# Inline gas mass flow controller

## Who needs it and why
Builders of furnaces, coating plants and purge lines dose air, nitrogen or argon. They need a unit that holds a commanded mass flow while the line pressure wanders, and that reports the flow.

## Volume
- 3,000 a year.

## Performance
- Commanded flows up to 90 normal L/min of air, with 3 bar gauge at the inlet and the outlet near atmosphere.
- Line pressure up to 10 bar gauge.
- Shuts by itself when power fails, at any line pressure.
- 24 V DC ±10 %, at most 15 W at 24 V.
- Setpoint and flow signal 0 to 10 V.
- Power, communication, limit and fault can be seen at a glance.

## Environment
- Clean, dry gas at 0 to 60 °C; surroundings 0 to 40 °C.
- IP65.

## Size and mass
- At most 220 mm long, 70 mm wide and 150 mm high, including any cable that belongs to the unit.
- At most 2 kg.

## What it must fit
- Pipes: female G1/4 ports to ISO 228, in line, 17.25 mm above the mounting face, with at least 12 mm of thread.
- Machine plate: four M4 bolts from below on 88.5 x 43 mm, the first pair 22.25 mm from the inlet face.
- Supply lead: M16 x 0.75 socket, 8 poles, IEC 61076-2-106.
- Signal lead: high-density D-sub socket, 15 poles, with 4-40 posts 25 mm apart.

## Service
- Dirt caught at the inlet can be cleaned out without removing the flow sensor.

**Design reasoning**

## What the numbers demand

Full scale is set at 100 normal L/min, a little over the 90 asked. The hardest flow case is 3 bar gauge with gas at 60 °C. The hardest sealing case is 10 bar with no power. The hardest pull is a hot coil on 21.6 V.

A 2 mm orifice chokes at 0.0404 × 400,000 Pa × 3.14 mm² / √333 K = 2.8 g/s. With an assumed discharge coefficient of 0.8 that is 2.2 g/s, or 103 normal L/min.

## Choices that fix the layout

| Question | Option | At the brief's limits | Result |
|---|---|---|---|
| Sensing | Heated film in the main stream | Stands in the main stream, with no split to shift | Chosen |
| | Capillary bypass | At 10 mL/min it samples 1 part in 10,000; a trace of dirt shifts the split | Rejected |
| Valve drive | Direct solenoid with return spring | 10 bar lifts a 2.4 mm lip with at most 4.5 N | Chosen |
| | Motor and needle | Stays where it is when power fails | Rejected |
| Orifice | 2 mm | Passes 103 L/min | Chosen |
| | 3 mm, lip 3.4 mm | 10 bar lifts with 9.1 N, so spring and coil must grow | Rejected |
| Body | Aluminium | 60 × 34.5 × 181 mm solid is 1.0 kg | Chosen |
| | Stainless steel | The same solid is 3.0 kg | Rejected |
| Coil | Outside the electronics housing | About 10 W stays away from the boards | Chosen |
| | Inside | One cover, no cable, but the heat is shut in | Rejected |

The body is a stack: inlet plate 15 mm, sensor block 103 mm, valve block 48 mm, outlet plate 15 mm. A single block would save a joint, but a spoiled seat bore would then scrap the sensor bores too. The gas axis lies at mid-height, so 17.25 mm gives a 34.5 mm section.

## Calming the gas before the film

The inlet bore holds a 31 mm stack: two 250 µm meshes, three spacers, a channel element and a perforated disc. The element has 37 channels, 2.2 mm across and 11 mm long, or five diameters. An O-ring round it stops gas going past. A wave washer takes up the stack's tolerances, so four screws and the inlet plate release everything for washing.

The sensor stands 37 mm after the stack in a 21 mm bore. That is only 1.8 diameters, so the reading relies on the conditioner and on calibrating each unit.

Two platinum films stand on either side of a streamlined stem, one for gas temperature and one as heater. A key sets them edge-on to the flow. They are potted in a cup that widens inward, so gas pressure wedges the potting tighter.

## A valve that stays shut and still meters

Gas arrives under the seat. The spring has 0.6 mm wire, a 4 mm mean diameter and six coils: 70,000 × 0.6⁴ / (8 × 4³ × 6) = 2.95 N/mm. Pressed 2.2 mm it gives 6.5 N, which leaves 2.0 N on the lip at 10 bar. Open, it gives 9.5 N.

Travel is 1 mm. The first 0.2 mm only relieves the dented rubber, so the gap reaches 0.8 mm. Its curtain area, π × 2 × 0.8 = 5.0 mm², exceeds the orifice's 3.14 mm².

The magnetic gap closes from 1.6 to 0.6 mm. Between flat poles the pull would rise by up to (1.6/0.6)² = 7 times, while the spring rises 1.5 times, and the plunger would snap open. A thin collar on the core stop therefore laps the plunger's nose by 0.1 mm at rest and flattens the curve. I estimate 9.9 N shut and 10.4 N open, hot and at 21.6 V; this is still to be tested. A non-magnetic washer, 0.6 mm thick, keeps the poles apart.

The winding room, 5.85 × 32 mm at a fill of 0.6, takes 2,300 turns of 0.25 mm wire. That is about 156 m and 55 Ω.

## Holding 10 bar

- End plate: 735 mm² inside its groove gives 735 N, or 184 N on each M3 screw; one of class 8.8 bears 2.9 kN.
- Valve tube: 387 N, or 97 N on each retainer screw. The sensor's port has the same bore and puts the same load on its flange and four screws. Across the standoff holes the 2 mm flange bends at 194 × 6.8 / (23.6 × 2² / 6) = 84 MPa; DC01 yields at 140 or more.
- Thinnest block wall between gas and outside: 1.95 mm, where the housing's trench crosses the inlet bore; 1 × 13 / 1.95 = 7 MPa, where 6061-T6 yields at about 240.
- Guide tube: 0.55 mm of wall; 1 × 5.75 / 0.55 = 10 MPa round it. The coil nut pulls with 3 / (0.2 × 0.008) = 1.9 kN, which over 20.8 mm² gives 90 MPa along it. The gas adds 5 MPa; 304L yields at about 170.
- Face O-rings of 1.5 mm cord are squeezed to 1.15 mm, 23 %, with metal as the stop.

## Pieces, materials and processes at 3,000 a year

| Pieces | Material | Process and what it asks |
|---|---|---|
| End plates, sensor and valve blocks | 6061-T6 | Milled from bar, anodised; straight drillings |
| Channel element, valve seat, adjuster | 303 | Turned; thread relief on the adjuster |
| Spacers; disc and stop washer | 304 | Turned; laser-cut |
| Plunger, core stop | 430 | Turned; magnetic |
| Guide tube | 304L | Turned, laser-welded to the stop |
| Return spring | 304 | Coiled |
| Seat seal; guide rings | FKM; PTFE | Moulded; turned and slit |
| Sensor carrier; potting | PEEK; epoxy | Injection-moulded, dovetail milled; poured |
| Sensor flange, tube retainer, yoke | DC01 | Laser-cut, zinc plated; only the yoke is bent |
| Coil terminals | C260 brass | Laser-cut, tinned |
| Bobbin; winding; casing | Bakelite; copper; epoxy | Moulded; wound; cast over the coil; the bobbin's bore and cheeks have draft |
| Housing | A380 | Die-cast, openings machined, painted; 2.5° draft |
| Board bracket | 5052-H32 | Laser-cut, one bend |
| Housing gasket; labels | Foam; polyester | Die-cut |
| Boards | FR4 | Etched and populated |

Bought: screws, nuts, washers, O-rings, meshes, wave washer, films, standoffs, sockets, cable gland, light guides and an EN 175301-803 form A coil plug.

## Order of assembly

1. Pot the films in the carrier, add flange and sensor board, and fit this module in the block.
2. Load the conditioner from its downstream end, then fit the wave washer and inlet plate.
3. Press the seat into the valve block, screw the block on, then fit the outlet plate.
4. Weld stop to tube. Load adjuster, spring, washer and plunger from below and clamp the tube with the retainer.
5. Fit the finished coil with one nut, tightened to 3 Nm at most because the tube carries its pull.
6. Fit bracket and main board, equip the housing, connect the leads and close it on its gasket.
7. Fit the coil plug, leak-test, calibrate, and lock the adjuster with lacquer.

## Check against the brief

- Flow: 103 normal L/min by calculation at 60 °C; to be tested.
- Holding the set flow of air, nitrogen or argon while line pressure wanders: to be tested.
- 10 bar: walls and screws hold by calculation; leak test to be done.
- Shut without power: met by force, 6.5 N against 4.5 N; seat leakage to be tested.
- Power: met, 24² / 55 = 10.5 W in the coil and 2 W allowed for the rest make 12.5 W at 24 V against 15 W, and about 13.3 W with the coil at 0 °C, where it takes some 8 % more.
- Operation over 24 V ±10 %: to be tested.
- 0 to 10 V signals: to be tested.
- Status: to be tested; four light guides in the roof are there to show lamps on the main board.
- Gas and ambient temperatures, IP65: to be tested.
- Length: met, 194 mm of 220; the coil plug overhangs the outlet face by 13 mm.
- Width: met, 60.2 mm of 70, over the rating label.
- Height: met, about 135 mm of 150, at the coil cable's loop; the housing ends at 111.3 mm.
- Mass: met, 1.8 kg of 2.
- Ports, bolt pattern and sockets: met; 14.7 mm of thread in each port against 12, axis at 17.25 mm, M4 on 88.5 × 43 mm from 22.25 mm, D-sub posts 25 mm apart.
- Cleaning at the inlet: met, four screws release the plate and the meshes.

Still open before release:

- Fully open, hot and on low supply, the pull exceeds the spring by only about 0.9 N, and that on an estimate. If the measured pull falls short, the winding or the spring must change.
- With the valve shut, the lower guide ring sits only about 0.65 mm inside the tube's bore and can catch on its edge. The ring's groove must move up the plunger by about 1.3 mm.

Trade-offs I accept:

- The coil comes off only after the housing, because its cable leaves the gland just above it.
- The meshes stop coarse dirt only; the user must filter upstream.
- Elastomer seals and anodised passages rule out corrosive gas.
- No accuracy figure is established yet, and I expect recalibration about once a year.

design.py (build123d, millimetres) builds the pieces and their assembly, and ends with product, the parts list, where each made piece names the folder of its shop programs. Its other words: bodies: what moves as one, the first standing still; joins: how the copies of a body hold; joints: a tree, each at 0 in the pose drawn; after: joints that move first; stops: copies that meet at the end of a range; springs: their two ends; cables: drawn only; order: each copy with the way it comes from, and how far; show: about six seconds of the product at work; along: threaded on before the wire is fixed; in_place: wound, tied or threaded where it sits; yearly: how many are made in a year; spec: the ratings, loads, sizes and flows of such a product; harnesses: wires and cables with their ends, holds and runs, cut to length. Part 1 of 2:

FILE: design.py
"""Inline thermal gas mass flow controller: 100 normal L/min of air at 3 to 10 bar, 24 V. The gas flows along +x."""
from math import cos, radians, sin, tan

from build123d import *


PITCH = {3: 0.5, 4: 0.7}
CLEAR = {3: 3.4, 4: 4.5}
POINT, LEAD_IN = 140, 60  # included angles of the drills, and of mouths that an O-ring enters

# Blocks and end plates
WIDTH, HEIGHT, EDGE = 60, 34.5, 0.3
PLATE_L, SENSOR_L, VALVE_L = 15, 103, 48
LENGTH = 2 * PLATE_L + SENSOR_L + VALVE_L
AXIS_Z = HEIGHT / 2
BLOCK_X = PLATE_L + SENSOR_L / 2
VALVE_X = PLATE_L + SENSOR_L + VALVE_L / 2
PORT_D, PORT_PITCH, PORT_DRILL, PORT_MOUTH = 13.157, 1.337, 11.8, 13.8  # ISO 228 G1/4, tapped through for ISO 1179 studs
PLATE_SCREWS, PLATE_SINK_D, PLATE_SINK = (33, 25), 7, 3.4
TIE_SCREWS, TIE_SINK_D, TIE_SINK = (52, 22), 6, 25  # valve block to sensor block
MOUNT_HOLES, MOUNT_DEPTH = (88.5, 43), 12  # M4, from below
THREAD_DEPTH, SHORT_THREAD = 9.5, 7.5
ARROW_L, ARROW_HEAD, ARROW_W, ARROW_LINE, ARROW_DEPTH = 15, 5, 8, 1, 0.2
RATING_LABEL, RATING_AT, FILM = (38, 20), (36, 24), 0.2

# O-rings, bore x cord, and their glands
CORD, PLATE_RING, PORT_RING, STACK_RING = 1.5, 28, 19, 23
GROOVE_W, GROOVE_DEPTH, GROOVE_GRIP = 2.2, 1.15, 0.4  # the outer wall of a face groove grips its ring
WELL_D, STEP_D, RECESS_D, COLLAR_D, COLLAR_T = 18, 22.2, 24.2, 24, 1.5  # sensor port and valve port alike
FLANGE_SCREWS = (23, 23)

# Gas passages and flow conditioner
STACK_BORE, STACK_MOUTH, STACK_D, BORE_D, BORE_L, EXIT_D = 26, 27, 25.8, 21, 90, 12
SPACER_L, MESH_T, CHANNEL_L, CHANNEL_RIM, DISC_T = 5, 0.3, 13, 2, 1
LOADER_D, LOADER_BORE, LOADER_T, LOADER_H = 25.6, 21.4, 0.3, 1.4  # a wave washer, 3.2 free: 20 to 60 N over the stack's tolerances
STACK = [LOADER_H, SPACER_L, MESH_T, SPACER_L, CHANNEL_L, DISC_T, SPACER_L, MESH_T]
STACK_GROOVE = (23.6, 2, GROOVE_W)  # its O-ring stops gas going round the channels
CHANNEL_D, CHANNEL_PITCH, DISC_HOLE, DISC_PITCH = 2.2, 3, 3.2, 4.4
DUCT_D, DUCT_PAST, CHAMBER_DEPTH, DROP_D, DROP_X = 8, 0.5, 8, 4, 6.5

# Sensor
SENSOR_X = 83
PLUG_D, PLUG_L, KEY_W, KEY_AT = 17.8, 6, 4, 13.5
CUP_D, CUP_DEPTH, CUP_ANGLE, POTTING_H = 13.6, 4.5, 82, 4  # a dovetail: the gas wedges the potting tighter
STEM, STEM_END, GUARD_D, GUARD_T, ROOT_R = (6, 2.4), 22, 13, 1.5, 0.5
FILMS = [(-4, -3), (3, 4)]  # gas temperature and heater, on either side of the stem and clear of each other's wake
FILM_HOLE, LEAD_PITCH, LEAD_HOLE = 2.4, 1.27, 0.6
FLANGE_W, FLANGE_T, FLANGE_R, FLANGE_EYE = 32, 2, 2, 4
POSTS, POST_L = [(-10, 0), (10, 0)], 6

# Valve; heights from the base
SEAT_D, SEAT_TIGHT, SEAT_L, SEAT_DRILL, SEAT_BORE_L = 6, 0.04, 4.5, 5.8, 5.5
ORIFICE, LIP_D, SEAT_HEAD, SEAT_H, LIFT = 2, 2.4, 8, 3.5, 1
FLOOR_Z = HEIGHT - CHAMBER_DEPTH
SEAL_D, SEAL_H, SEAL_RIM, SEAL_RIM_H, SEAL_PROUD, SEAL_SET = 5.5, 2, 6.2, 1, 0.2, 0.2
PLUNGER_Z = FLOOR_Z + SEAT_H - SEAL_SET + SEAL_PROUD
PLUNGER_D, PLUNGER_L, NOSE_D, NOSE_L, POCKET_D, POCKET_L = 11.2, 29, 8.6, 1.8, 5, 1.5
GUIDE_D, GUIDE_ROOT, GUIDE_W, GUIDE_AT, VENT_W, VENT_R = 11.4, 9.8, 2, (2, 20), 2, 4
GUIDE_H, GUIDE_SLIT = 1.9, 1
SHIM_D, SHIM_BORE, SHIM_T = 8, 4.9, 0.6  # ends the lift before the pull climbs faster than the spring
TUBE_BORE, TUBE_D, TUBE_L = 11.5, 12.6, 31
TUBE_Z = HEIGHT - COLLAR_T
STOP_Z = PLUNGER_Z + PLUNGER_L + SHIM_T + LIFT
STOP_L, STOP_BODY, STOP_BORE_L, CONE_BORE, CONE_RIM, CONE_H = 26, 17.8, 15, 9, 9.6, 1.7
STOP_MOUTH = 5.8  # leads the O-ring in
STUD_D, STUD_PITCH, ADJUSTER_D, ADJUSTER_PITCH = 8, 1, 4, 0.5
ADJUSTER_L, PISTON_D, PISTON_L, GLAND_ROOT, GLAND_AT, GLAND_W, DRIVER_SLOT = 19, 4.9, 7, 3.5, 4, 1.4, 1
SPRING_D, SPRING_WIRE, SPRING_COILS, SPRING_FREE, SPRING_FITTED = 4.6, 0.6, 6, 11.7, 9.5  # 6.5 N shut, 9.5 N open
SPRING_Z = PLUNGER_Z + PLUNGER_L - POCKET_L
RETAINER_T, RETAINER_R, NOTCH_PITCH, NOTCH_R, NOTCH_DEPTH, COUNTERSINK = 3, 1, 11, 1, 0.5, 6.8

# Coil; x from the valve's axis, heights from its underside
COIL_Z = HEIGHT + RETAINER_T
COIL_W, COIL_H, COIL_BACK, COIL_FRONT, COIL_R = 32, 43.5, 20.5, 25, 1
RIB_PITCH, RIBS, RIB_GAP, RIB_DEPTH, RIB_DOWN, RIB_IN, NUT_RECESS = 1.7, 24, 0.8, 0.3, 28, 4, 18
WASHER_T, WAVE_T = 1.6, 0.5
CORE_HOLE, BOBBIN_MOUTH = 12.9, 13.3
YOKE_T, YOKE_W, YOKE_H, YOKE_BACK, YOKE_FRONT, YOKE_R = 3, 26, 41.5, 18.5, 18, 1.5
BOBBIN_D, BARREL_D, CHEEK, CHEEK_RIM = 27.4, 15.7, 1.45, 1.2
BOBBIN_H = YOKE_H - 2 * YOKE_T - 0.6  # room for the scatter of two bends
BLADE_W, BLADE_T, BLADE_OUT, BLADE_PITCH, EARTH_UP = 6.3, 0.8, 12.5, 18, 10  # EN 175301-803 form A
BLADE_ROOT, TAIL_L, TAIL_W, TAIL_LAP = 14.5, 8, 0.8, 3
PLUG_UP = YOKE_H - YOKE_T - BLADE_T / 2 - EARTH_UP
INSERT_D, INSERT_L = 4, 6
CAP_W, CAP_L, CAP_GASKET, CAP_GLAND, CAP_TOP, CAP_SCREW, CABLE_D = 27.5, 26, 1.2, 13.5, 33, 23.5, 5.2

# Housing; heights from its rim
TRENCH, ISLAND, TRENCH_R, TRENCH_DEPTH = (SENSOR_L - 2, WIDTH - 2), (SENSOR_L - 8.8, WIDTH - 8.8), 2.5, 2.3  # in the block
TONGUE, TONGUE_H = [v - 0.3 for v in TRENCH], 1  # centres the housing in the trench and squeezes the gasket
GASKET, GASKET_HOLE, GASKET_T = [v - 0.1 for v in TRENCH], [v + 0.1 for v in ISLAND], 2
RIM_Z, TOP_Z = HEIGHT, 111.3
HOUSING_H = TOP_Z - RIM_Z
WALL, DRAFT, CORNER_R = 2.5, 2.5, 1
HOUSING_SCREWS, HOUSING_SINK_D, HOUSING_SINK = (85, 43), 8, 5
BOSS_R, BOSS_H, SCREW_SEAL_T, SCREW_MOUTH, BUSH_RING = 6, 8, 1, 5, 14
PIPE_L, PIPE_SINK_D, PIPE_SINK = 5, 4.5, 0.8
EARTH_THREAD, EARTH_DRILL, GUSSET = 4.6, 5.4, 14.4  # a blind thread
BOND_BOSS, BOND_BOSS_D, BOND_BOSS_H, BOND_THREAD, LUG_T = (-24, 8), 6, 9, 5.5, 0.8  # for the earth lead, under the roof
ROUND_FLATS, ROUND_FLANGE, ROUND_RING = 17, 25, 20
DSUB_GASKET, DSUB_SQUEEZE = 1, 0.2
PANEL_T = WALL + DSUB_GASKET - DSUB_SQUEEZE
FLUTES, FLUTE_PITCH, FLUTE_R, FLUTE_DEPTH, FLUTE_L, FLUTE_IN = 11, 5.8, 1.8, 1, 21, 8
TOP_LABEL, LABEL_R, LABEL_PLAY, LABEL_RECESS = (60, 34), 1.5, 0.5, 0.3
LAMPS, LAMP_D, LAMP_WINDOW = [(-i * FLUTE_PITCH, -11) for i in range(4)], 3, 2.5
ROUND_V, DSUB_V, BUSH_V = 50 - RIM_Z, 73 - RIM_Z, 92 - RIM_Z
ROUND_D, ROUND_HOLE, BUSH_D, BUSH_HOLE, BUSH_HEAD, BUSH_L = 18, (18.2, ROUND_FLATS + 0.1), 12, 12.2, 5, 8
DSUB_POSTS, DSUB_HOLE, DSUB_RECESS, DSUB_EAR, DSUB_SINK = 25, (18, 9.4), (20.5, 11.6), 7.5, 1.2  # IEC 60807 shell size E
DSUB_FLANGE, DSUB_SHELL = (31, 12.5, 1), (16.2, 7.9, 2.6)
UNC_D, UNC_PITCH = 2.845, 0.635  # 4-40 UNC
EARTH_SPOT_D, EARTH_SPOT = 7.5, 0.1  # bare metal under the washers
EARTH_AT, EARTH_MARK_AT, EARTH_MARK_D, EARTH_PAD = (-25.3, ROUND_V), (-25.3, 8), 6, 5

# Boards and bracket
BOARD_T, BOARD_R, BOARD_HOLE = 1.6, 1, 3.2
MAIN_SIZE, MAIN_HOLES, MAIN_X, MAIN_Z, LAMP_UP = (72, 54), (63, 45), 70, 74, 6
MAIN_Y = LAMPS[0][1] - LAMP_UP - BOARD_T
SENSOR_SIZE = (44, 16)  # lies between the flange's screws
SOCKET_SIZE, SOCKET_V, SOCKET_BACK, PIN_HOLE = (34, 42), 26, 11.5, 1
ROUND_PINS = [(3.5 * sin(radians(a)), 3.5 * cos(radians(a))) for a in (90, 180, 270, 135, 225, 45, 315)] + [(0, 0)]  # IEC 61076-2-106, 8 poles
DSUB_PINS = [((4.315 if row else 5.46) - i * 2.29, row * 1.98) for row in (1, 0, -1) for i in range(5)]  # HD-15 socket, from its mating face
BRACKET_T, BRACKET_R, BRACKET_CORNER, CLINCH_L, CLINCH_D = 1.5, 1.5, 2, 5, 4.2
BRACKET_Y = MAIN_Y - CLINCH_L
FOOT_W, FOOT_L, FOOT_X, FOOT_PITCH, FOOT_HOLE_Y = 24, 44, -22, 14, 8.5
FOOT_SCREWS = [(MAIN_X + FOOT_X + s * FOOT_PITCH / 2, BRACKET_Y + FOOT_HOLE_Y) for s in (-1, 1)]
BOND_SCREW = (FOOT_SCREWS[0][0], BRACKET_Y + FOOT_L - 5)  # all three stand beside the gas bore
LOOM_NETS = "+24V GND K1NO K1NC K1C K2C K2NO K2NC SET OUT AGND IN1 IN2 IN3 TXD RXD"
SENSOR_NETS, COIL_NETS = "BRIDGE HOT REF GND", "VIN COIL EARTH"

UP, DOWN = (Align.CENTER, Align.CENTER, Align.MIN), (Align.CENTER, Align.CENTER, Align.MAX)
SLOPE = tan(radians(DRAFT))
FRONT = Plane((-SENSOR_L / 2, 0, 0), (0, -1, 0), (-1, 0, SLOPE))
REAR = Plane((SENSOR_L / 2, 0, 0), (0, 1, 0), (1, 0, SLOPE))


def corners(size):
    return [(sx * size[0] / 2, sy * size[1] / 2) for sx, sy in ((-1, -1), (-1, 1), (1, 1), (1, -1))]


def honeycomb(pitch, rings):
    span = range(-rings, rings + 1)
    return [((i + j / 2) * pitch, j * pitch * sin(radians(60))) for j in span for i in span if abs(i + j) <= rings]


def across(x, way, z=AXIS_Z):
    """A plane square to the flow that faces downstream (1) or upstream (-1)."""
    return Plane((x, 0, z), (0, way, 0), (way, 0, 0))


def tip(d):
    return d / 2 / tan(radians(POINT / 2))


def half_section(points):
    """The half section of a round piece, from (diameter, z) corners."""
    with BuildSketch(Plane.XZ) as section:
        Polygon(*[(d / 2, z) for d, z in points], align=None)
    return section.sketch


def drilled(d, depth):
    Cylinder(d / 2, depth, align=DOWN, mode=Mode.SUBTRACT)
    with Locations((0, 0, -depth)):
        Cone(0, d / 2, tip(d), align=DOWN, mode=Mode.SUBTRACT)


def tapped(d, depth, core=None):
    Cylinder(d / 2, depth, align=DOWN, mode=Mode.SUBTRACT)
    drilled(d - PITCH[d], core or depth + 3 * PITCH[d])


def sealed_well(depth):
    """A bore with a step for an O-ring and a recess for the collar that squeezes it."""
    for d, deep in ((RECESS_D, COLLAR_T), (STEP_D, COLLAR_T + GROOVE_DEPTH), (WELL_D, depth)):
        Cylinder(d / 2, deep, align=DOWN, mode=Mode.SUBTRACT)


def ring_gland(bore, plane=Plane.XY):
    radius = (bore - GROOVE_GRIP) / 2 + CORD
    with BuildSketch(plane) as gland:
        Circle(radius)
        Circle(radius - GROOVE_W, mode=Mode.SUBTRACT)
    return gland.sketch


def ring_groove(plane, bore):
    extrude(ring_gland(bore, plane), -GROOVE_DEPTH, mode=Mode.SUBTRACT)


def frame(outside, inside):
    with BuildSketch() as outline:
        RectangleRounded(*outside, TRENCH_R)
        RectangleRounded(*inside, CORNER_R, mode=Mode.SUBTRACT)
    return outline.sketch


def flatted(d, flats):
    with BuildSketch() as outline:
        Circle(d / 2)
        Rectangle(flats, 2 * d, mode=Mode.INTERSECT)
        fillet(outline.vertices(), d / 4)
    return outline.sketch


def block_outline(length, width):
    with BuildSketch() as outline:
        Rectangle(length, width)
        chamfer(outline.vertices(), EDGE)
    return outline.sketch


def block(length, width, height):
    with BuildPart() as blank:
        extrude(block_outline(length, width), height)
        chamfer(blank.edges().filter_by(Plane.XY), EDGE)
    return blank.part


def d_shape(width, height, radius):
    with BuildSketch() as outline:
        Trapezoid(width + height * tan(radians(10)), height, 80, rotation=180)
        fillet(outline.vertices(), radius)
    return outline.sketch


# Gas path

def make_end_plate():
    with BuildPart() as plate:
        add(block(WIDTH, HEIGHT, PLATE_L))
        with Locations((0, 0, PLATE_L)):
            CounterSinkHole(PORT_D / 2, PORT_MOUTH / 2, counter_sink_angle=90)
            with Locations(corners(PLATE_SCREWS)):
                CounterBoreHole(CLEAR[3] / 2, PLATE_SINK_D / 2, PLATE_SINK)
        ring_groove(Plane.YX, PLATE_RING)
    return plate.part


ARROW = [[(-ARROW_L / 2, 0), (ARROW_L / 2 - ARROW_HEAD, 0)],
         *[[(ARROW_L / 2 - ARROW_HEAD, s * ARROW_W / 2), (ARROW_L / 2, 0)] for s in (-1, 1)]]


def make_sensor_block():
    with BuildPart() as body:
        add(block(SENSOR_L, WIDTH, HEIGHT))
        with Locations(across(-SENSOR_L / 2, -1)):
            CounterSinkHole(STACK_BORE / 2, STACK_MOUTH / 2, sum(STACK), LEAD_IN)
            drilled(BORE_D, BORE_L)
            Hole(EXIT_D / 2)
            with Locations(corners(PLATE_SCREWS)):
                tapped(3, THREAD_DEPTH)
        with Locations(across(SENSOR_L / 2, 1)), Locations(corners(TIE_SCREWS)):
            tapped(3, THREAD_DEPTH)
        with Locations((0, 0, HEIGHT)):
            with Locations(corners(HOUSING_SCREWS)):
                tapped(4, THREAD_DEPTH)
                Cone(0, SCREW_MOUTH / 2, SCREW_MOUTH / 2, align=DOWN, mode=Mode.SUBTRACT)
            with Locations((-BLOCK_X, 0)), Locations(*FOOT_SCREWS, BOND_SCREW):
                tapped(3, SHORT_THREAD)
            with Locations((SENSOR_X - BLOCK_X, 0)):
                sealed_well(AXIS_Z)
                with Locations(corners(FLANGE_SCREWS)):
                    tapped(3, SHORT_THREAD)
        with BuildSketch(Plane.XY.offset(HEIGHT)), Locations((SENSOR_X - BLOCK_X + KEY_AT / 2, 0)):
            SlotCenterToCenter(KEY_AT, KEY_W)
        extrude(amount=-COLLAR_T, mode=Mode.SUBTRACT)
        with BuildSketch(Plane.XY.offset(HEIGHT)):
            add(frame(TRENCH, ISLAND))
        extrude(amount=-TRENCH_DEPTH, mode=Mode.SUBTRACT)
        with Locations(Rot(180, 0, 0)), Locations(corners(MOUNT_HOLES)):
            tapped(4, MOUNT_DEPTH)
        with BuildSketch(Plane((0, -WIDTH / 2, AXIS_Z), (1, 0, 0), (0, -1, 0))):
            for start, end in ARROW:
                SlotCenterPoint((Vector(start) + Vector(end)) / 2, end, ARROW_LINE)
        extrude(amount=-ARROW_DEPTH, mode=Mode.SUBTRACT)
    return body.part


INLET_DUCT, OUTLET_DUCT = VALVE_L / 2 + DUCT_PAST, VALVE_L / 2 - DROP_X - DUCT_PAST


def make_valve_block():
    with BuildPart() as body:
        add(block(VALVE_L, WIDTH, HEIGHT))
        ring_groove(across(-VALVE_L / 2, -1), PORT_RING)
        with Locations(across(-VALVE_L / 2, -1)):
            drilled(DUCT_D, INLET_DUCT)
        with Locations(across(VALVE_L / 2, 1)):
            drilled(DUCT_D, OUTLET_DUCT)
            with Locations(corners(PLATE_SCREWS)):
                tapped(3, THREAD_DEPTH)
            with Locations(corners(TIE_SCREWS)):
                CounterBoreHole(CLEAR[3] / 2, TIE_SINK_D / 2, TIE_SINK)
        with Locations((0, 0, HEIGHT)):
            sealed_well(CHAMBER_DEPTH)
            with Locations(corners(FLANGE_SCREWS)):
                tapped(3, SHORT_THREAD)
        with Locations((0, 0, FLOOR_Z)):
            drilled(SEAT_DRILL, FLOOR_Z - AXIS_Z)
            CounterSinkHole(SEAT_D / 2, SEAT_D / 2 + EDGE, SEAT_BORE_L, 90)
            with Locations((DROP_X, 0)):
                drilled(DROP_D, FLOOR_Z - AXIS_Z)
    return body.part


def make_ring(outside, bore, height):
    with BuildPart() as ring:
        Cylinder(outside / 2, height, align=UP)
        Hole(bore / 2)
    return ring.part


def make_split_ring(outside, bore, height, slit):
    with BuildPart() as ring:
        add(make_ring(outside, bore, height))
        Box(slit, outside, height, align=(Align.CENTER, Align.MIN, Align.MIN), mode=Mode.SUBTRACT)
    return ring.part


def make_spacer_ring():
    return make_ring(STACK_D, BORE_D, SPACER_L)


CHANNELS = honeycomb(CHANNEL_PITCH, 3)
CHANNEL_PROFILE = [(STACK_D, 0), (STACK_D, CHANNEL_L)]


def make_channel_element():
    with BuildPart() as element:
        turned(CHANNEL_PROFILE, [STACK_GROOVE])
        with Locations((0, 0, CHANNEL_L)):
            Hole(BORE_D / 2, CHANNEL_RIM)
        with Locations(CHANNELS):
            Hole(CHANNEL_D / 2)
    return element.part


def make_perforated_disc():
    with BuildPart() as disc:
        Cylinder(STACK_D / 2, DISC_T, align=UP)
        with Locations(honeycomb(DISC_PITCH, 2)):
            Hole(DISC_HOLE / 2)
    return disc.part


# Sensor; z = 0 is the top of the block

def make_cup():
    with BuildPart() as cup:
        Cone(CUP_D / 2 + CUP_DEPTH / tan(radians(CUP_ANGLE)), CUP_D / 2, CUP_DEPTH, align=DOWN)
    return cup.part


def make_carrier_body():
    with BuildPart() as body:
        with BuildSketch():
            Circle(COLLAR_D / 2)
            with Locations((KEY_AT / 2, 0)):
                SlotCenterToCenter(KEY_AT, KEY_W - 0.2)  # the key sets the films edge-on to the flow
        extrude(amount=-COLLAR_T)
        turned([(STEM[1] / 2, -PLUG_L - 1), (PLUG_D - 0.2, -PLUG_L), (PLUG_D, 0)])
        with BuildSketch():
            Ellipse(STEM[0] / 2, STEM[1] / 2)
        extrude(amount=-STEM_END - GUARD_T / 2)
        turned([(STEM[1] / 2, -STEM_END - GUARD_T - 0.3), (GUARD_D, -STEM_END - GUARD_T), (GUARD_D, -STEM_END - 0.1), (STEM[1] / 2, 0.15 - STEM_END)])
        fillet(body.edges().filter_by(GeomType.BSPLINE), ROOT_R)
    return body.part


def make_sensor_carrier():
    with BuildPart() as carrier:
        add(make_carrier_body())
        add(make_cup(), mode=Mode.SUBTRACT)
        with Locations(FILMS):
            Hole(FILM_HOLE / 2, PLUG_L + 2)
    return carrier.part


def make_film_resistor():
    with BuildPart() as film:
        with Locations((0, 0, -CUP_DEPTH)):
            Box(2, 0.25, STEM_END - CUP_DEPTH, align=DOWN)
            Cylinder(FILM_HOLE / 2 - 0.03, 4)  # glass bead
            with GridLocations(0, LEAD_PITCH, 1, 2):
                Cylinder(0.15, 13, align=UP)
    return film.part


def make_sensor_potting():
    with BuildPart() as potting:
        add(make_cup())
        split(bisect_by=Plane.XY.offset(POTTING_H - CUP_DEPTH), keep=Keep.BOTTOM)
        with Locations(FILMS):
            add(make_film_resistor(), mode=Mode.SUBTRACT)
    return potting.part


def make_sensor_flange():
    with BuildPart() as flange:
        with BuildSketch():
            RectangleRounded(FLANGE_W, FLANGE_W, FLANGE_R)
        extrude(amount=FLANGE_T)
        with Locations(corners(FLANGE_SCREWS)):
            Hole(CLEAR[3] / 2)
        with Locations(FILMS):
            Hole(FLANGE_EYE / 2)
        with Locations(POSTS):
            Hole(CLINCH_D / 2)
    return flange.part


# Valve; the outer profiles are (diameter, z), from below

SEAT_PROFILE = [(SEAT_D - 0.5, -SEAT_L), (SEAT_D + SEAT_TIGHT, 0.8 - SEAT_L), (SEAT_D + SEAT_TIGHT, 0),
                (SEAT_HEAD, 0), (SEAT_HEAD, 2), (LIP_D + 0.8, SEAT_H - 0.6), (LIP_D, SEAT_H)]
PLUNGER_PROFILE = [(GUIDE_ROOT, 0), (PLUNGER_D, 1), (PLUNGER_D, PLUNGER_L - NOSE_L - 1), (NOSE_D, PLUNGER_L - NOSE_L), (NOSE_D, PLUNGER_L)]
TUBE_PROFILE = [(COLLAR_D, 0), (COLLAR_D, COLLAR_T), (TUBE_D, COLLAR_T), (TUBE_D, TUBE_L)]
SPIGOT_L = TUBE_Z + TUBE_L - STOP_Z
STOP_PROFILE = [(CONE_RIM, -CONE_H), (TUBE_BORE - 0.04, 0), (TUBE_BORE - 0.04, SPIGOT_L), (TUBE_D, SPIGOT_L),
                (TUBE_D, STOP_BODY), (STUD_D, STOP_BODY), (STUD_D, STOP_L - 0.7), (STUD_D - 1.4, STOP_L)]
ADJUSTER_PROFILE = [(2.4, -2), (3, -1.5), (3, 0), (PISTON_D, 0), (PISTON_D, PISTON_L), (ADJUSTER_D, PISTON_L),
                    (ADJUSTER_D, ADJUSTER_L - 0.35), (ADJUSTER_D - 0.7, ADJUSTER_L)]
# Grooves: root diameter, z, width
GUIDE_GROOVES = [(GUIDE_ROOT, z, GUIDE_W) for z in GUIDE_AT]
STUD_RELIEF = (STUD_D - 1.4, STOP_BODY, 1.8)
ADJUSTER_GROOVES = [(GLAND_ROOT, GLAND_AT, GLAND_W), (ADJUSTER_D - 0.7, PISTON_L, 2.5)]


def turned(profile, grooves=()):
    revolve(half_section([(0, profile[0][1]), *profile, (0, profile[-1][1])]), Axis.Z)
    for root, z, width in grooves:
        revolve(half_section([(root, z), (2 * root, z), (2 * root, z + width), (root, z + width)]), Axis.Z, mode=Mode.SUBTRACT)


def make_valve_seat():
    with BuildPart() as seat:
        turned(SEAT_PROFILE)
        Hole(ORIFICE / 2)
    return seat.part


def make_seat_seal():
    with BuildPart() as seal:
        Cylinder(SEAL_D / 2, SEAL_H, align=UP)
        with Locations((0, 0, SEAL_H)):
            Cylinder(SEAL_RIM / 2, SEAL_RIM_H, align=DOWN)
    return seal.part


def make_plunger():
    with BuildPart() as plunger:
        turned(PLUNGER_PROFILE, GUIDE_GROOVES)
        with Locations((0, 0, PLUNGER_L)):
            Hole(POCKET_D / 2, POCKET_L)
        with Locations((0, 0, -SEAL_PROUD)):
            add(make_seat_seal(), mode=Mode.SUBTRACT)
        with PolarLocations(VENT_R, 2):  # vents, which pass under the guide rings
            Box(VENT_R, VENT_W, PLUNGER_L, align=(Align.MIN, Align.CENTER, Align.MIN), mode=Mode.SUBTRACT)
    return plunger.part


def make_guide_ring():
    return make_split_ring(GUIDE_D, GUIDE_ROOT, GUIDE_H, GUIDE_SLIT)


def make_stop_washer():
    return make_ring(SHIM_D, SHIM_BORE, SHIM_T)


def make_guide_tube():
    with BuildPart() as tube:
        turned(TUBE_PROFILE)
        with Locations(Rot(180, 0, 0)):
            CounterSinkHole(TUBE_BORE / 2, TUBE_BORE / 2 + EDGE, counter_sink_angle=90)
    return tube.part


def make_core_stop():
    with BuildPart() as stop:
        turned(STOP_PROFILE, [STUD_RELIEF])
        Cylinder(CONE_BORE / 2, CONE_H, align=DOWN, mode=Mode.SUBTRACT)  # the collar keeps the pull even over the lift
        Hole(ADJUSTER_D / 2)
        with Locations(Rot(180, 0, 0)):
            CounterSinkHole(POCKET_D / 2, STOP_MOUTH / 2, STOP_BORE_L, LEAD_IN)
            drilled(POCKET_D - 0.2, STOP_BORE_L + 0.6)
    return stop.part


def make_adjuster():
    with BuildPart() as adjuster:
        turned(ADJUSTER_PROFILE, ADJUSTER_GROOVES)
        with Locations((0, 0, ADJUSTER_L)):
            Box(2 * ADJUSTER_D, DRIVER_SLOT, DRIVER_SLOT, align=DOWN, mode=Mode.SUBTRACT)
    return adjuster.part


def make_tube_retainer():
    with BuildPart() as retainer:
        with BuildSketch():
            RectangleRounded(FLANGE_W, FLANGE_W, RETAINER_R)
            with GridLocations(NOTCH_PITCH, FLANGE_W + 2 * (NOTCH_R - NOTCH_DEPTH), 2, 2):
                Circle(NOTCH_R, mode=Mode.SUBTRACT)
            Circle(TUBE_D / 2 + 0.25, mode=Mode.SUBTRACT)
        extrude(amount=RETAINER_T)
        with Locations((0, 0, RETAINER_T)), Locations(corners(FLANGE_SCREWS)):
            CounterSinkHole(CLEAR[3] / 2, COUNTERSINK / 2, counter_sink_angle=90)
    return retainer.part


# Coil

def winding_room():
    section = half_section([(BARREL_D, CHEEK), (BOBBIN_D, CHEEK_RIM), (BOBBIN_D, BOBBIN_H - CHEEK_RIM), (BARREL_D, BOBBIN_H - CHEEK)]).face()
    return section.fillet_2d(ROOT_R, section.vertices().group_by(Axis.X)[0])


def make_bobbin():
    with BuildPart() as bobbin:
        revolve(half_section([(BOBBIN_MOUTH, 0), (BOBBIN_D, 0), (BOBBIN_D, BOBBIN_H), (BOBBIN_MOUTH, BOBBIN_H), (CORE_HOLE, BOBBIN_H / 2)]), Axis.Z)
        revolve(winding_room(), Axis.Z, mode=Mode.SUBTRACT)
    return bobbin.part


def make_winding():
    with BuildPart() as winding:
        revolve(winding_room(), Axis.Z)
        with Locations((BLADE_ROOT + TAIL_LAP, 0, PLUG_UP - YOKE_T)), GridLocations(0, BLADE_PITCH, 1, 2):
            Box(TAIL_L, TAIL_W, TAIL_W, align=(Align.MAX, Align.CENTER, Align.CENTER))  # the twisted ends of the wire
    return winding.part


def make_yoke():
    with BuildPart() as yoke:
        with BuildSketch(Plane.XZ) as section:
            Polygon((YOKE_FRONT, 0), (YOKE_FRONT, YOKE_T), (YOKE_T - YOKE_BACK, YOKE_T), (YOKE_T - YOKE_BACK, YOKE_H - YOKE_T),
                    (YOKE_FRONT, YOKE_H - YOKE_T), (YOKE_FRONT, YOKE_H), (-YOKE_BACK, YOKE_H), (-YOKE_BACK, 0), align=None)
            fillet(section.vertices().group_by(Axis.X)[1], YOKE_R)
            fillet(section.vertices().group_by(Axis.X)[0], YOKE_R + YOKE_T)
        extrude(amount=YOKE_W / 2, both=True)
        Hole(CORE_HOLE / 2)
    return yoke.part


def make_coil_terminal():
    with BuildPart() as blade:
        with BuildSketch() as outline:
            Rectangle(COIL_FRONT + BLADE_OUT - BLADE_ROOT, BLADE_W, align=(Align.MAX, Align.CENTER))
            chamfer(outline.vertices().group_by(Axis.X)[-1], 1)
            with Locations((BLADE_ROOT - COIL_FRONT - BLADE_OUT, 0)):
                Rectangle(2 * TAIL_LAP, TAIL_W, mode=Mode.SUBTRACT)  # solder fork
        extrude(amount=BLADE_T)
    return blade.part


BLADES = [Location((COIL_FRONT + BLADE_OUT, s * BLADE_PITCH / 2 + BLADE_T / 2, PLUG_UP), (90, 0, 0)) for s in (-1, 1)]
BLADES += [Pos(COIL_FRONT + BLADE_OUT, 0, PLUG_UP + EARTH_UP - BLADE_T / 2)]  # earth, on the yoke
PLUG_FACE = across(COIL_FRONT, 1, PLUG_UP).location


def coil_inserts():
    """What the casing is moulded over."""
    return [make_yoke(), Pos(0, 0, YOKE_T) * make_bobbin(), Pos(0, 0, YOKE_T) * make_winding(),
            *[place * make_coil_terminal() for place in BLADES], PLUG_FACE * make_insert()]


def make_coil_casing():
    middle = (COIL_FRONT - COIL_BACK) / 2
    with BuildPart() as casing:
        with Locations((middle, 0)):
            Box(COIL_FRONT + COIL_BACK, COIL_W, COIL_H, align=UP)
        fillet(casing.edges().filter_by_position(Axis.Z, 1, COIL_H), COIL_R)
        with BuildSketch(Plane.YZ.offset(middle), mode=Mode.PRIVATE) as band:  # the skin that the grooves take out
            with Locations((0, COIL_H)):
                Rectangle(COIL_W + 2, 2 * RIB_DOWN)
                Rectangle(COIL_W - 2 * RIB_IN, 2 * RIB_DOWN, mode=Mode.SUBTRACT)
            RectangleRounded(COIL_W - 2 * RIB_DEPTH, 2 * (COIL_H - RIB_DEPTH), COIL_R, mode=Mode.SUBTRACT)
        grooves = extrude(band.sketch, RIB_GAP / 2, both=True, mode=Mode.PRIVATE)
        with GridLocations(RIB_PITCH, 0, RIBS, 1):
            add(grooves, mode=Mode.SUBTRACT)
        add(coil_inserts(), mode=Mode.SUBTRACT)
        Box(2 * YOKE_FRONT, YOKE_W, YOKE_T, align=UP, mode=Mode.SUBTRACT)  # the yoke lies bare on the retainer
        with Locations((0, 0, YOKE_H / 2)):
            Cylinder(BOBBIN_D / 2, YOKE_H - 2 * YOKE_T, mode=Mode.SUBTRACT)  # without the flash that runs in over the bobbin
        Hole(BARREL_D / 2 - 0.5)
        with Locations(PLUG_FACE):
            Hole(INSERT_D / 2, INSERT_L)
        with Locations((0, 0, YOKE_H)):
            Cone(NUT_RECESS / 2, NUT_RECESS / 2 + 0.1, COIL_H - YOKE_H, align=UP, mode=Mode.SUBTRACT)
    return casing.part


# Housing

def make_flute():
    """The room of one groove, over the upper edge on the -y side."""
    off = FLUTE_R - FLUTE_DEPTH
    edge = (0, (HOUSING_H + off) * SLOPE - WIDTH / 2 - off, HOUSING_H + off)
    with BuildPart() as flute:
        for angle, length in ((-DRAFT, FLUTE_L), (90, FLUTE_IN)):
            with BuildSketch(Location(edge, (angle + 90, 0, 0))):
                SlotCenterToCenter(2 * length, 2 * FLUTE_R, rotation=90)
                split(bisect_by=Plane.YZ)
            revolve(axis=Axis(Location(edge, (angle, 0, 0))))
    return flute.part


def make_housing_hollow():
    with BuildPart() as hollow:
        with BuildSketch():
            Rectangle(SENSOR_L - 2 * WALL, WIDTH - 2 * WALL)
        extrude(amount=HOUSING_H - WALL, taper=DRAFT)
        with BuildSketch(Plane.XY.offset(HOUSING_H)):  # screw bosses
            with GridLocations(HOUSING_SCREWS[0] + 2 * BOSS_R, HOUSING_SCREWS[1] + 2 * BOSS_R, 2, 2):
                RectangleRounded(4 * BOSS_R, 4 * BOSS_R, BOSS_R)
        extrude(amount=-BOSS_H, taper=4, mode=Mode.SUBTRACT)
        with BuildSketch(Plane.XY.offset(HOUSING_H)):  # gusset for the earth thread
            with Locations((-SENSOR_L / 2, WIDTH / 2)):
                RegularPolygon(GUSSET, 4)
        extrude(amount=ROUND_V - EARTH_PAD - HOUSING_H, taper=1, mode=Mode.SUBTRACT)
        fillet(hollow.edges().filter_by_position(Axis.Z, 1, HOUSING_H), CORNER_R)
        with Locations((*BOND_BOSS, HOUSING_H - BOND_BOSS_H)):
            Cone(BOND_BOSS_D / 2, BOND_BOSS_D / 2 + 0.6, BOND_BOSS_H, align=UP, mode=Mode.SUBTRACT)
        fillet(hollow.edges(Select.NEW), CORNER_R)
    return hollow.part


def make_housing_casting():
    with BuildPart() as casting:
        with BuildSketch():
            Rectangle(SENSOR_L, WIDTH)
        extrude(amount=HOUSING_H, taper=DRAFT)
        fillet(casting.edges().filter_by_position(Axis.Z, 1, HOUSING_H + 1), CORNER_R)
        add(make_housing_hollow(), mode=Mode.SUBTRACT)
        with PolarLocations(0, 2), GridLocations(FLUTE_PITCH, 0, FLUTES, 1):
            add(make_flute(), mode=Mode.SUBTRACT)
        with BuildSketch(Plane.XY.offset(HOUSING_H)):
            RectangleRounded(TOP_LABEL[0] + 2 * LABEL_PLAY, TOP_LABEL[1] + 2 * LABEL_PLAY, 2)
        extrude(amount=-LABEL_RECESS, taper=10, mode=Mode.SUBTRACT)
        with Locations((0, 0, HOUSING_H)), Locations(corners(HOUSING_SCREWS)):  # cored counterbores
            Cone(HOUSING_SINK_D / 2 - 0.7, HOUSING_SINK_D / 2 - 0.3, HOUSING_SINK - 0.4, align=DOWN, mode=Mode.SUBTRACT)
            Cone(CLEAR[4] / 2 - 0.5, CLEAR[4] / 2, BOSS_H - 1.2, align=DOWN, mode=Mode.SUBTRACT)
    return casting.part


DSUB_POST_AT = [(s * DSUB_POSTS / 2, 0) for s in (-1, 1)]


def make_housing():
    with BuildPart() as housing:
        add(make_housing_casting())
        with BuildSketch():
            RectangleRounded(*TONGUE, TRENCH_R)
            add(Face(housing.faces().sort_by(Axis.Z)[0].inner_wires()[0]), mode=Mode.SUBTRACT)
        extrude(amount=-TONGUE_H)
        with Locations(Location((*BOND_BOSS, HOUSING_H - BOND_BOSS_H), (180, 0, 0))):
            tapped(3, BOND_THREAD)
        with Locations((0, 0, HOUSING_H)):
            with Locations(corners(HOUSING_SCREWS)):
                CounterBoreHole(CLEAR[4] / 2, HOUSING_SINK_D / 2, HOUSING_SINK, BOSS_H + 1)
            with Locations(LAMPS):
                CounterBoreHole(LAMP_D / 2, PIPE_SINK_D / 2, LABEL_RECESS + PIPE_SINK, 2 * WALL)
        with BuildSketch(FRONT), Locations((0, ROUND_V)):
            add(flatted(*ROUND_HOLE))
        extrude(amount=-2 * WALL, mode=Mode.SUBTRACT)
        with Locations(FRONT):
            with Locations((0, DSUB_V)), Locations(DSUB_POST_AT):
                CounterBoreHole(CLEAR[3] / 2, DSUB_EAR / 2, DSUB_SINK, 2 * WALL)
            with Locations(EARTH_AT):
                tapped(3, EARTH_THREAD, EARTH_DRILL)
                Hole(EARTH_SPOT_D / 2, EARTH_SPOT)
            with Locations(EARTH_MARK_AT):
                Hole(EARTH_MARK_D / 2, LABEL_RECESS)
        for size, depth in ((DSUB_RECESS, DSUB_SINK), (DSUB_HOLE, 2 * WALL)):
            with BuildSketch(FRONT), Locations((0, DSUB_V)):
                add(d_shape(*size, size[1] / 3))
            extrude(amount=-depth, mode=Mode.SUBTRACT)
        with Locations(REAR), Locations((0, BUSH_V)):
            Hole(BUSH_HOLE / 2, 2 * WALL)
    return housing.part


def make_housing_gasket():
    with BuildPart() as gasket:
        extrude(frame(GASKET, GASKET_HOLE), GASKET_T)
    return gasket.part


def make_top_label():
    with BuildPart() as label:
        with BuildSketch():
            RectangleRounded(*TOP_LABEL, LABEL_R)
            with Locations(LAMPS):
                Circle(LAMP_WINDOW / 2, mode=Mode.SUBTRACT)
        extrude(amount=FILM)
    return label.part


def make_rating_label():
    with BuildPart() as label:
        with BuildSketch():
            RectangleRounded(*RATING_LABEL, LABEL_R)
        extrude(amount=FILM)
    return label.part


# Boards

def make_board(size, screws=(), pins=(), pin_hole=0):
    with BuildPart() as board:
        with BuildSketch():
            RectangleRounded(*size, BOARD_R)
            for places, d in ((screws, BOARD_HOLE), (pins, pin_hole)):
                if places:
                    with Locations(places):
                        Circle(d / 2, mode=Mode.SUBTRACT)
        extrude(amount=BOARD_T)
    return board.part


FILM_PADS = [[(x, y + s * LEAD_PITCH / 2) for s in (-1, 1)] for x, y in FILMS]
SOCKET_PADS = [[(-u, v + up - SOCKET_V) for u, v in pins] for pins, up in ((ROUND_PINS, ROUND_V), (DSUB_PINS, DSUB_V))]


def make_main_board():
    return make_board(MAIN_SIZE, corners(MAIN_HOLES))


def make_sensor_board():
    return make_board(SENSOR_SIZE, POSTS, sum(FILM_PADS, []), LEAD_HOLE)


def make_socket_board():
    return make_board(SOCKET_SIZE, (), sum(SOCKET_PADS, []), PIN_HOLE)


def make_board_bracket():
    up = MAIN_Z - HEIGHT
    with BuildPart() as bracket:
        with BuildSketch(Plane.YZ.offset(FOOT_X)) as section:
            Polygon((0, 0), (FOOT_L, 0), (FOOT_L, BRACKET_T), (BRACKET_T, BRACKET_T), (BRACKET_T, up), (0, up), align=None)
            fillet(section.vertices().sort_by_distance((0, 0))[1], BRACKET_R)
            fillet(section.vertices().sort_by_distance((0, 0))[0], BRACKET_R + BRACKET_T)
        extrude(amount=FOOT_W / 2, both=True)
        with BuildSketch(Plane.XZ), Locations((0, up)):
            RectangleRounded(*MAIN_SIZE, BRACKET_CORNER)
        extrude(amount=-BRACKET_T)
        with Locations(Plane.XZ), Locations((0, up)), Locations(corners(MAIN_HOLES)):
            Hole(CLINCH_D / 2)
        with Locations((-MAIN_X, -BRACKET_Y)), Locations(*FOOT_SCREWS, BOND_SCREW):
            Hole(CLEAR[3] / 2)
    return bracket.part


# Bought parts

def hexagon(flats, height, z=0, mode=Mode.ADD, rotation=0):
    with BuildSketch(Plane.XY.offset(z)) as outline:
        RegularPolygon(flats / 2, 6, major_radius=False, rotation=rotation)
    extrude(outline.sketch, height, mode=mode)


def make_cap_screw(d, length):
    head, key = {3: (5.5, 2.5), 4: (7, 3)}[d]
    with BuildPart() as screw:
        turned([(d, -length), (d, 0), (head, 0), (head, 0.9 * d), (head - 0.2 * d, d)])
        hexagon(key, -0.55 * d, d, Mode.SUBTRACT)
    return screw.part


def make_pan_screw(length):
    with BuildPart() as screw:
        turned([(3, -length), (3, 0), (5.6, 0), (5.6, 2.4)])
        fillet(screw.edges().group_by(Axis.Z)[-1].filter_by(GeomType.CIRCLE), 1.3)
        with Locations((0, 0, 2.4)), PolarLocations(0, 2, angular_range=180):
            Box(3, 0.7, 1.5, align=DOWN, mode=Mode.SUBTRACT)
    return screw.part


def make_countersunk_screw():
    with BuildPart() as screw:
        turned([(3, -8), (3, -1.86), (6.72, 0)])
        hexagon(2, -1.3, 0, Mode.SUBTRACT)
    return screw.part


def make_nut(d, flats, height):
    with BuildPart() as nut:
        turned([(flats, 0), (1.2 * flats, 0.06 * flats), (1.2 * flats, height - 0.06 * flats), (flats, height)])
        hexagon(flats, height, mode=Mode.INTERSECT)
        Hole(d / 2)
    return nut.part


def make_dsub_post():
    with BuildPart() as post:
        add(make_nut(UNC_D, 4.75, 3.5))
        add(make_ring(4.5, UNC_D, 5))
        turned([(UNC_D, -6), (UNC_D, 0.5)])
    return post.part


def make_wave_washer():
    wave = (LOADER_H - LOADER_T) / 2
    turns = [radians(a) for a in range(0, 360, 10)]
    rims = [Edge.make_spline([(d / 2 * cos(a), d / 2 * sin(a), wave + wave * cos(3 * a)) for a in turns], periodic=True) for d in (LOADER_BORE, LOADER_D)]
    with BuildPart() as washer:
        extrude(Face.make_surface_from_curves(*rims), LOADER_T, dir=(0, 0, 1))
    return washer.part


def make_o_ring(bore, cord=CORD):
    with BuildPart() as ring:
        Torus((bore + cord) / 2, cord / 2)
    return ring.part


def make_rod(d, length):
    with BuildPart() as rod:
        Cylinder(d / 2, length, align=UP)
    return rod.part


def make_light_pipe():
    with BuildPart() as pipe:
        Cylinder(LAMP_D / 2 - 0.05, PIPE_L, align=UP)
        with Locations((0, 0, PIPE_L)):
            Cylinder(PIPE_SINK_D / 2 - 0.1, PIPE_SINK, align=DOWN)
    return pipe.part


def make_insert():
    with BuildPart() as insert:
        Cylinder(INSERT_D / 2, INSERT_L, align=DOWN)
        Hole(3 / 2)
    return insert.part


def make_spring():
    return make_ring(SPRING_D, SPRING_D - 2 * SPRING_WIRE, SPRING_FITTED)


def socket_pins(pins, face, hole):
    with Locations(pins):
        with Locations((0, 0, face)):
            Hole(hole / 2, 4)
        with Locations((0, 0, -SOCKET_BACK)):
            Cylinder(0.35, 3, align=DOWN)


def make_round_socket():
    """z = 0 is the outside of the wall."""
    with BuildPart() as socket:
        turned([(15, -SOCKET_BACK), (15, -WALL - 3), (ROUND_FLANGE, -WALL - 3), (ROUND_FLANGE, -WALL)])
        ring_groove(Plane.XY.offset(-WALL), ROUND_RING)
        with BuildSketch(Plane.XY.offset(-WALL)):
            add(flatted(ROUND_D, ROUND_FLATS))
        extrude(amount=WALL + 3.5)
        add(make_round_insert(False), mode=Mode.SUBTRACT)
        Cylinder(16 / 2, 3.5, align=UP, mode=Mode.SUBTRACT)  # M16 x 0.75, for the plug's ring
    return socket.part


def make_round_insert(contacts=True):
    with BuildPart() as insert:
        turned([(13.6, -SOCKET_BACK), (13.6, 0), (11.8, 0), (11.8, 2)])
        with Locations((0, 0, -WALL)):
            Cylinder(15 / 2, 1)  # collar, caught in the shell
        if contacts:
            socket_pins(ROUND_PINS, 2, 1.6)
            with Locations((0, 5.9)):
                Box(2.4, 2.4, 2, align=UP, mode=Mode.SUBTRACT)  # key
    return insert.part


def make_ring_nut():
    with BuildPart() as nut:
        turned([(21, 0), (21, 2.6), (20.2, 3)])
        Hole(ROUND_D / 2)
        with Locations((0, 0, 3)):
            Box(1.5, 22, 1, align=DOWN, mode=Mode.SUBTRACT)
    return nut.part


def make_dsub_insert(contacts=True):
    with BuildPart() as insert:
        with BuildSketch(Plane.XY.offset(-SOCKET_BACK)):
            add(d_shape(15.2, 7, 2.1))
        extrude(amount=SOCKET_BACK + 3.8)
        with Locations((0, 0, -PANEL_T - 2)):
            Box(17, 9, 2)  # collar, caught in the shell
        if contacts:
            socket_pins(DSUB_PINS, 3.8, 1.2)
    return insert.part


def make_dsub_socket():
    """z = 0 is the outside of the wall."""
    with BuildPart() as socket:
        with BuildSketch(Plane.XY.offset(-PANEL_T)):
            RectangleRounded(*DSUB_FLANGE)
        extrude(amount=-4)
        with BuildSketch(Plane.XY.offset(-PANEL_T)):
            add(d_shape(*DSUB_SHELL))
        extrude(amount=PANEL_T + 3.6)
        add(make_dsub_insert(False), mode=Mode.SUBTRACT)
        with Locations(DSUB_POST_AT):
            Hole(UNC_D / 2)
    return socket.part


def make_dsub_gasket():
    with BuildPart() as gasket:
        with BuildSketch():
            RectangleRounded(*DSUB_FLANGE)
            add(d_shape(*DSUB_SHELL), mode=Mode.SUBTRACT)
            with Locations(DSUB_POST_AT):
                Circle(3 / 2, mode=Mode.SUBTRACT)
        extrude(amount=DSUB_GASKET)
    return gasket.part


def make_cable_gland():
    with BuildPart() as gland:
        turned([(BUSH_D, -BUSH_L), (BUSH_D, 0), (22, 0), (21, BUSH_HEAD)])
        fillet(gland.edges().group_by(Axis.Z)[-1].filter_by(GeomType.CIRCLE), 1)
        Hole(CABLE_D / 2)
        ring_groove(Plane.YX, BUSH_RING)
    return gland.part


def blade_slots(depth):
    with GridLocations(BLADE_PITCH, 0, 2, 1):
        Box(BLADE_T, BLADE_W + 0.4, depth, align=UP, mode=Mode.SUBTRACT)
    with Locations((0, EARTH_UP)):
        Box(BLADE_W + 0.4, BLADE_T, depth, align=UP, mode=Mode.SUBTRACT)
    Hole(CLEAR[3] / 2)


def make_plug_gasket():
    with BuildPart() as gasket:
        with BuildSketch():
            RectangleRounded(CAP_W, CAP_W, 2)
        extrude(amount=1.5)  # squeezed to CAP_GASKET
        blade_slots(1.5)
    return gasket.part

def make_cable_plug():
    """z runs away from the coil, y up to the gland."""
    half, straight = CAP_W / 2, 15
    with BuildPart() as plug:
        with BuildSketch(Plane.XZ):
            Polygon((-half, 0), (half, 0), (half, straight), (half - 1.5, CAP_L), (1.5 - half, CAP_L), (-half, straight), align=None)
        extrude(amount=half, both=True)
        fillet([e for e in plug.edges() if round(e.center().Z) not in (0, straight)], 1.5)
        with BuildSketch(Plane.XZ), Locations((0, 10)), GridLocations(CAP_W, RIB_PITCH, 2, 6):
            Rectangle(2 * RIB_DEPTH, RIB_GAP)
        extrude(amount=half, both=True, mode=Mode.SUBTRACT)
        with BuildSketch(Plane.XY.offset(straight)):  # seam of the lid
            Rectangle(2 * CAP_W, 2 * CAP_W)
            RectangleRounded(CAP_W - 2 * RIB_DEPTH, CAP_W - 2 * RIB_DEPTH, 1.5, mode=Mode.SUBTRACT)
        extrude(amount=0.15, both=True, mode=Mode.SUBTRACT)
        with Locations(Location((0, half, CAP_GLAND), (-90, 0, 0))):
            Cylinder(20 / 2, 10, align=UP)
        blade_slots(BLADE_OUT)
        with Locations((0, 0, CAP_L)):
            Hole(6.5 / 2, CAP_L - CAP_SCREW)
    return plug.part


def make_plug_nut():
    """z = 0 is its top."""
    with BuildPart() as nut:
        turned([(24.5, -18), (24.5, -5), (22.5, -4)])
        with Locations((0, 0, -4)):
            add(make_nut(CABLE_D, 19, 4))
            with PolarLocations(24.5 / 2, 24):
                Box(0.8, 0.9, 14, align=DOWN, mode=Mode.SUBTRACT)
        with Locations((0, 0, -18)):
            Hole(20 / 2, 10)
        CounterSinkHole(CABLE_D / 2, 6.5, counter_sink_angle=110)
    return nut.part


# Places
INLET, OUTLET = across(PLATE_L, -1).location, across(LENGTH - PLATE_L, 1).location
JOINT = across(PLATE_L + SENSOR_L, 1).location
LAYERS = [across(PLATE_L + sum(STACK[:i]), 1).location for i in range(len(STACK))]
SENSOR, VALVE, COIL = Pos(SENSOR_X, 0, HEIGHT), Pos(VALVE_X, 0, HEIGHT), Pos(VALVE_X, 0, COIL_Z)
PLUNGER, ADJUSTER = Pos(VALVE_X, 0, PLUNGER_Z), Pos(VALVE_X, 0, SPRING_Z + SPRING_FITTED)
CAP = COIL * PLUG_FACE * Pos(0, 0, CAP_GASKET)
CAP_NUT = CAP * Location((0, CAP_TOP, CAP_GLAND), (-90, 0, 0))
HOUSING, ROOF = Pos(BLOCK_X, 0, RIM_Z), Pos(BLOCK_X, 0, TOP_Z)
PANEL = HOUSING * FRONT.location
ROUND, DSUB, EARTH = PANEL * Pos(0, ROUND_V), PANEL * Pos(0, DSUB_V), PANEL * Pos(*EARTH_AT, -EARTH_SPOT)
BONDS = [Pos(*BOND_SCREW, HEIGHT + BRACKET_T), ROOF * Location((*BOND_BOSS, -BOND_BOSS_H), (180, 0, 0))]
EARTH_SEATS = [EARTH * Pos(0, 0, 1.5), *[bond * Pos(0, 0, LUG_T) for bond in BONDS]]
BUSH = HOUSING * REAR.location * Pos(0, BUSH_V)
MAIN = Plane((MAIN_X, MAIN_Y, MAIN_Z), (-1, 0, 0), (0, 1, 0)).location


def up(z):
    return Pos(0, 0, z)


if __name__ == "__main__":
    end_plate, spacer, mesh, film = make_end_plate(), make_spacer_ring(), make_rod(STACK_D, MESH_T), make_film_resistor()
    plate_ring, port_ring, guide_ring, blade = make_o_ring(PLATE_RING), make_o_ring(PORT_RING), make_guide_ring(), make_coil_terminal()
    plate_screw, tie_screw, short_screw, long_screw = (make_cap_screw(*size) for size in ((3, 20), (3, 30), (3, 8), (4, 80)))
    board_screw, sunk_screw, light_pipe = make_pan_screw(5), make_countersunk_screw(), make_light_pipe()
    sensor_post, dsub_post, standoff = make_ring(CLINCH_D, 3, POST_L), make_dsub_post(), make_ring(CLINCH_D, 3, CLINCH_L)
    earth_screw, earth_washer, lock_washer = make_pan_screw(6), make_ring(7, 3.2, 0.5), make_split_ring(6.2, 3.1, 0.8, 0.3)
    screw_seal = make_ring(7, 4.1, SCREW_SEAL_T)
    assembly = Compound(children=[
        Pos(BLOCK_X, 0, 0) * make_sensor_block(),  # Sensor block-1
        Pos(VALVE_X, 0, 0) * make_valve_block(),  # Valve block-1
        *[end * end_plate for end in (INLET, OUTLET)],  # End plate
        *[end * up(GROOVE_DEPTH / 2) * plate_ring for end in (INLET, OUTLET)],  # Plate O-ring
        *[end * Pos(*p, PLATE_L - PLATE_SINK) * plate_screw for end in (INLET, OUTLET) for p in corners(PLATE_SCREWS)],  # Plate screw
        *[OUTLET * Pos(*p, -TIE_SINK) * tie_screw for p in corners(TIE_SCREWS)],  # Block screw
        *[well * up(-COLLAR_T - GROOVE_DEPTH / 2) * port_ring for well in (SENSOR, VALVE)],  # Port O-ring
        JOINT * up(GROOVE_DEPTH / 2) * port_ring,  # Port O-ring-3
        LAYERS[0] * make_wave_washer(),  # Wave washer-1
        *[LAYERS[i] * spacer for i in (1, 3, 6)],  # Spacer ring
        *[LAYERS[i] * mesh for i in (2, 7)],  # Filter mesh
        LAYERS[4] * up(STACK_GROOVE[1] + GROOVE_W / 2) * make_o_ring(STACK_RING),  # Stack O-ring-1
        LAYERS[4] * make_channel_element(),  # Channel element-1
        LAYERS[5] * make_perforated_disc(),  # Perforated disc-1
        SENSOR * make_sensor_carrier(),  # Sensor carrier-1
        SENSOR * Pos(*FILMS[0]) * film,  # Temperature film-1
        SENSOR * Pos(*FILMS[1]) * make_film_resistor(),  # Hot film-1
        SENSOR * make_sensor_potting(),  # Sensor potting-1
        SENSOR * make_sensor_flange(),  # Sensor flange-1
        *[SENSOR * Pos(*p, FLANGE_T) * short_screw for p in corners(FLANGE_SCREWS)],  # Flange screw
        *[SENSOR * Pos(*p) * sensor_post for p in POSTS],  # Sensor standoff
        SENSOR * up(POST_L) * make_sensor_board(),  # Sensor board-1
        *[SENSOR * Pos(*p, POST_L + BOARD_T) * board_screw for p in POSTS],  # Board screw
        Pos(VALVE_X, 0, FLOOR_Z) * make_valve_seat(),  # Valve seat-1
        PLUNGER * make_plunger(),  # Plunger-1
        PLUNGER * up(-SEAL_PROUD) * make_seat_seal(),  # Seat seal-1
        *[PLUNGER * up(z + 0.05) * guide_ring for z in GUIDE_AT],  # Guide ring
        PLUNGER * up(PLUNGER_L) * make_stop_washer(),  # Stop washer-1
        Pos(VALVE_X, 0, SPRING_Z) * make_spring(),  # Return spring-1
        Pos(VALVE_X, 0, TUBE_Z) * make_guide_tube(),  # Guide tube-1
        Pos(VALVE_X, 0, STOP_Z) * make_core_stop(),  # Core stop-1
        ADJUSTER * make_adjuster(),  # Adjuster-1
        ADJUSTER * up(GLAND_AT + GLAND_W / 2) * make_o_ring(GLAND_ROOT, 1),  # Adjuster O-ring-1
        VALVE * make_tube_retainer(),  # Tube retainer-1
        *[VALVE * Pos(*p, RETAINER_T - 0.04) * sunk_screw for p in corners(FLANGE_SCREWS)],  # Retainer screw
        COIL * make_yoke(),  # Yoke-1
        COIL * up(YOKE_T) * make_bobbin(),  # Bobbin-1
        COIL * up(YOKE_T) * make_winding(),  # Winding-1
        *[COIL * place * blade for place in BLADES],  # Coil terminal
        COIL * PLUG_FACE * make_insert(),  # Coil insert-1
        COIL * make_coil_casing(),  # Coil casing-1
        COIL * up(YOKE_H) * make_ring(16, 8.4, WASHER_T),  # Coil washer-1
        COIL * up(YOKE_H + WASHER_T) * make_ring(16, 8.4, WAVE_T),  # Coil spring washer-1
        COIL * up(YOKE_H + WASHER_T + WAVE_T) * make_nut(STUD_D, 13, 4),  # Coil nut-1
        COIL * PLUG_FACE * up(-0.15) * make_plug_gasket(),  # Plug gasket-1
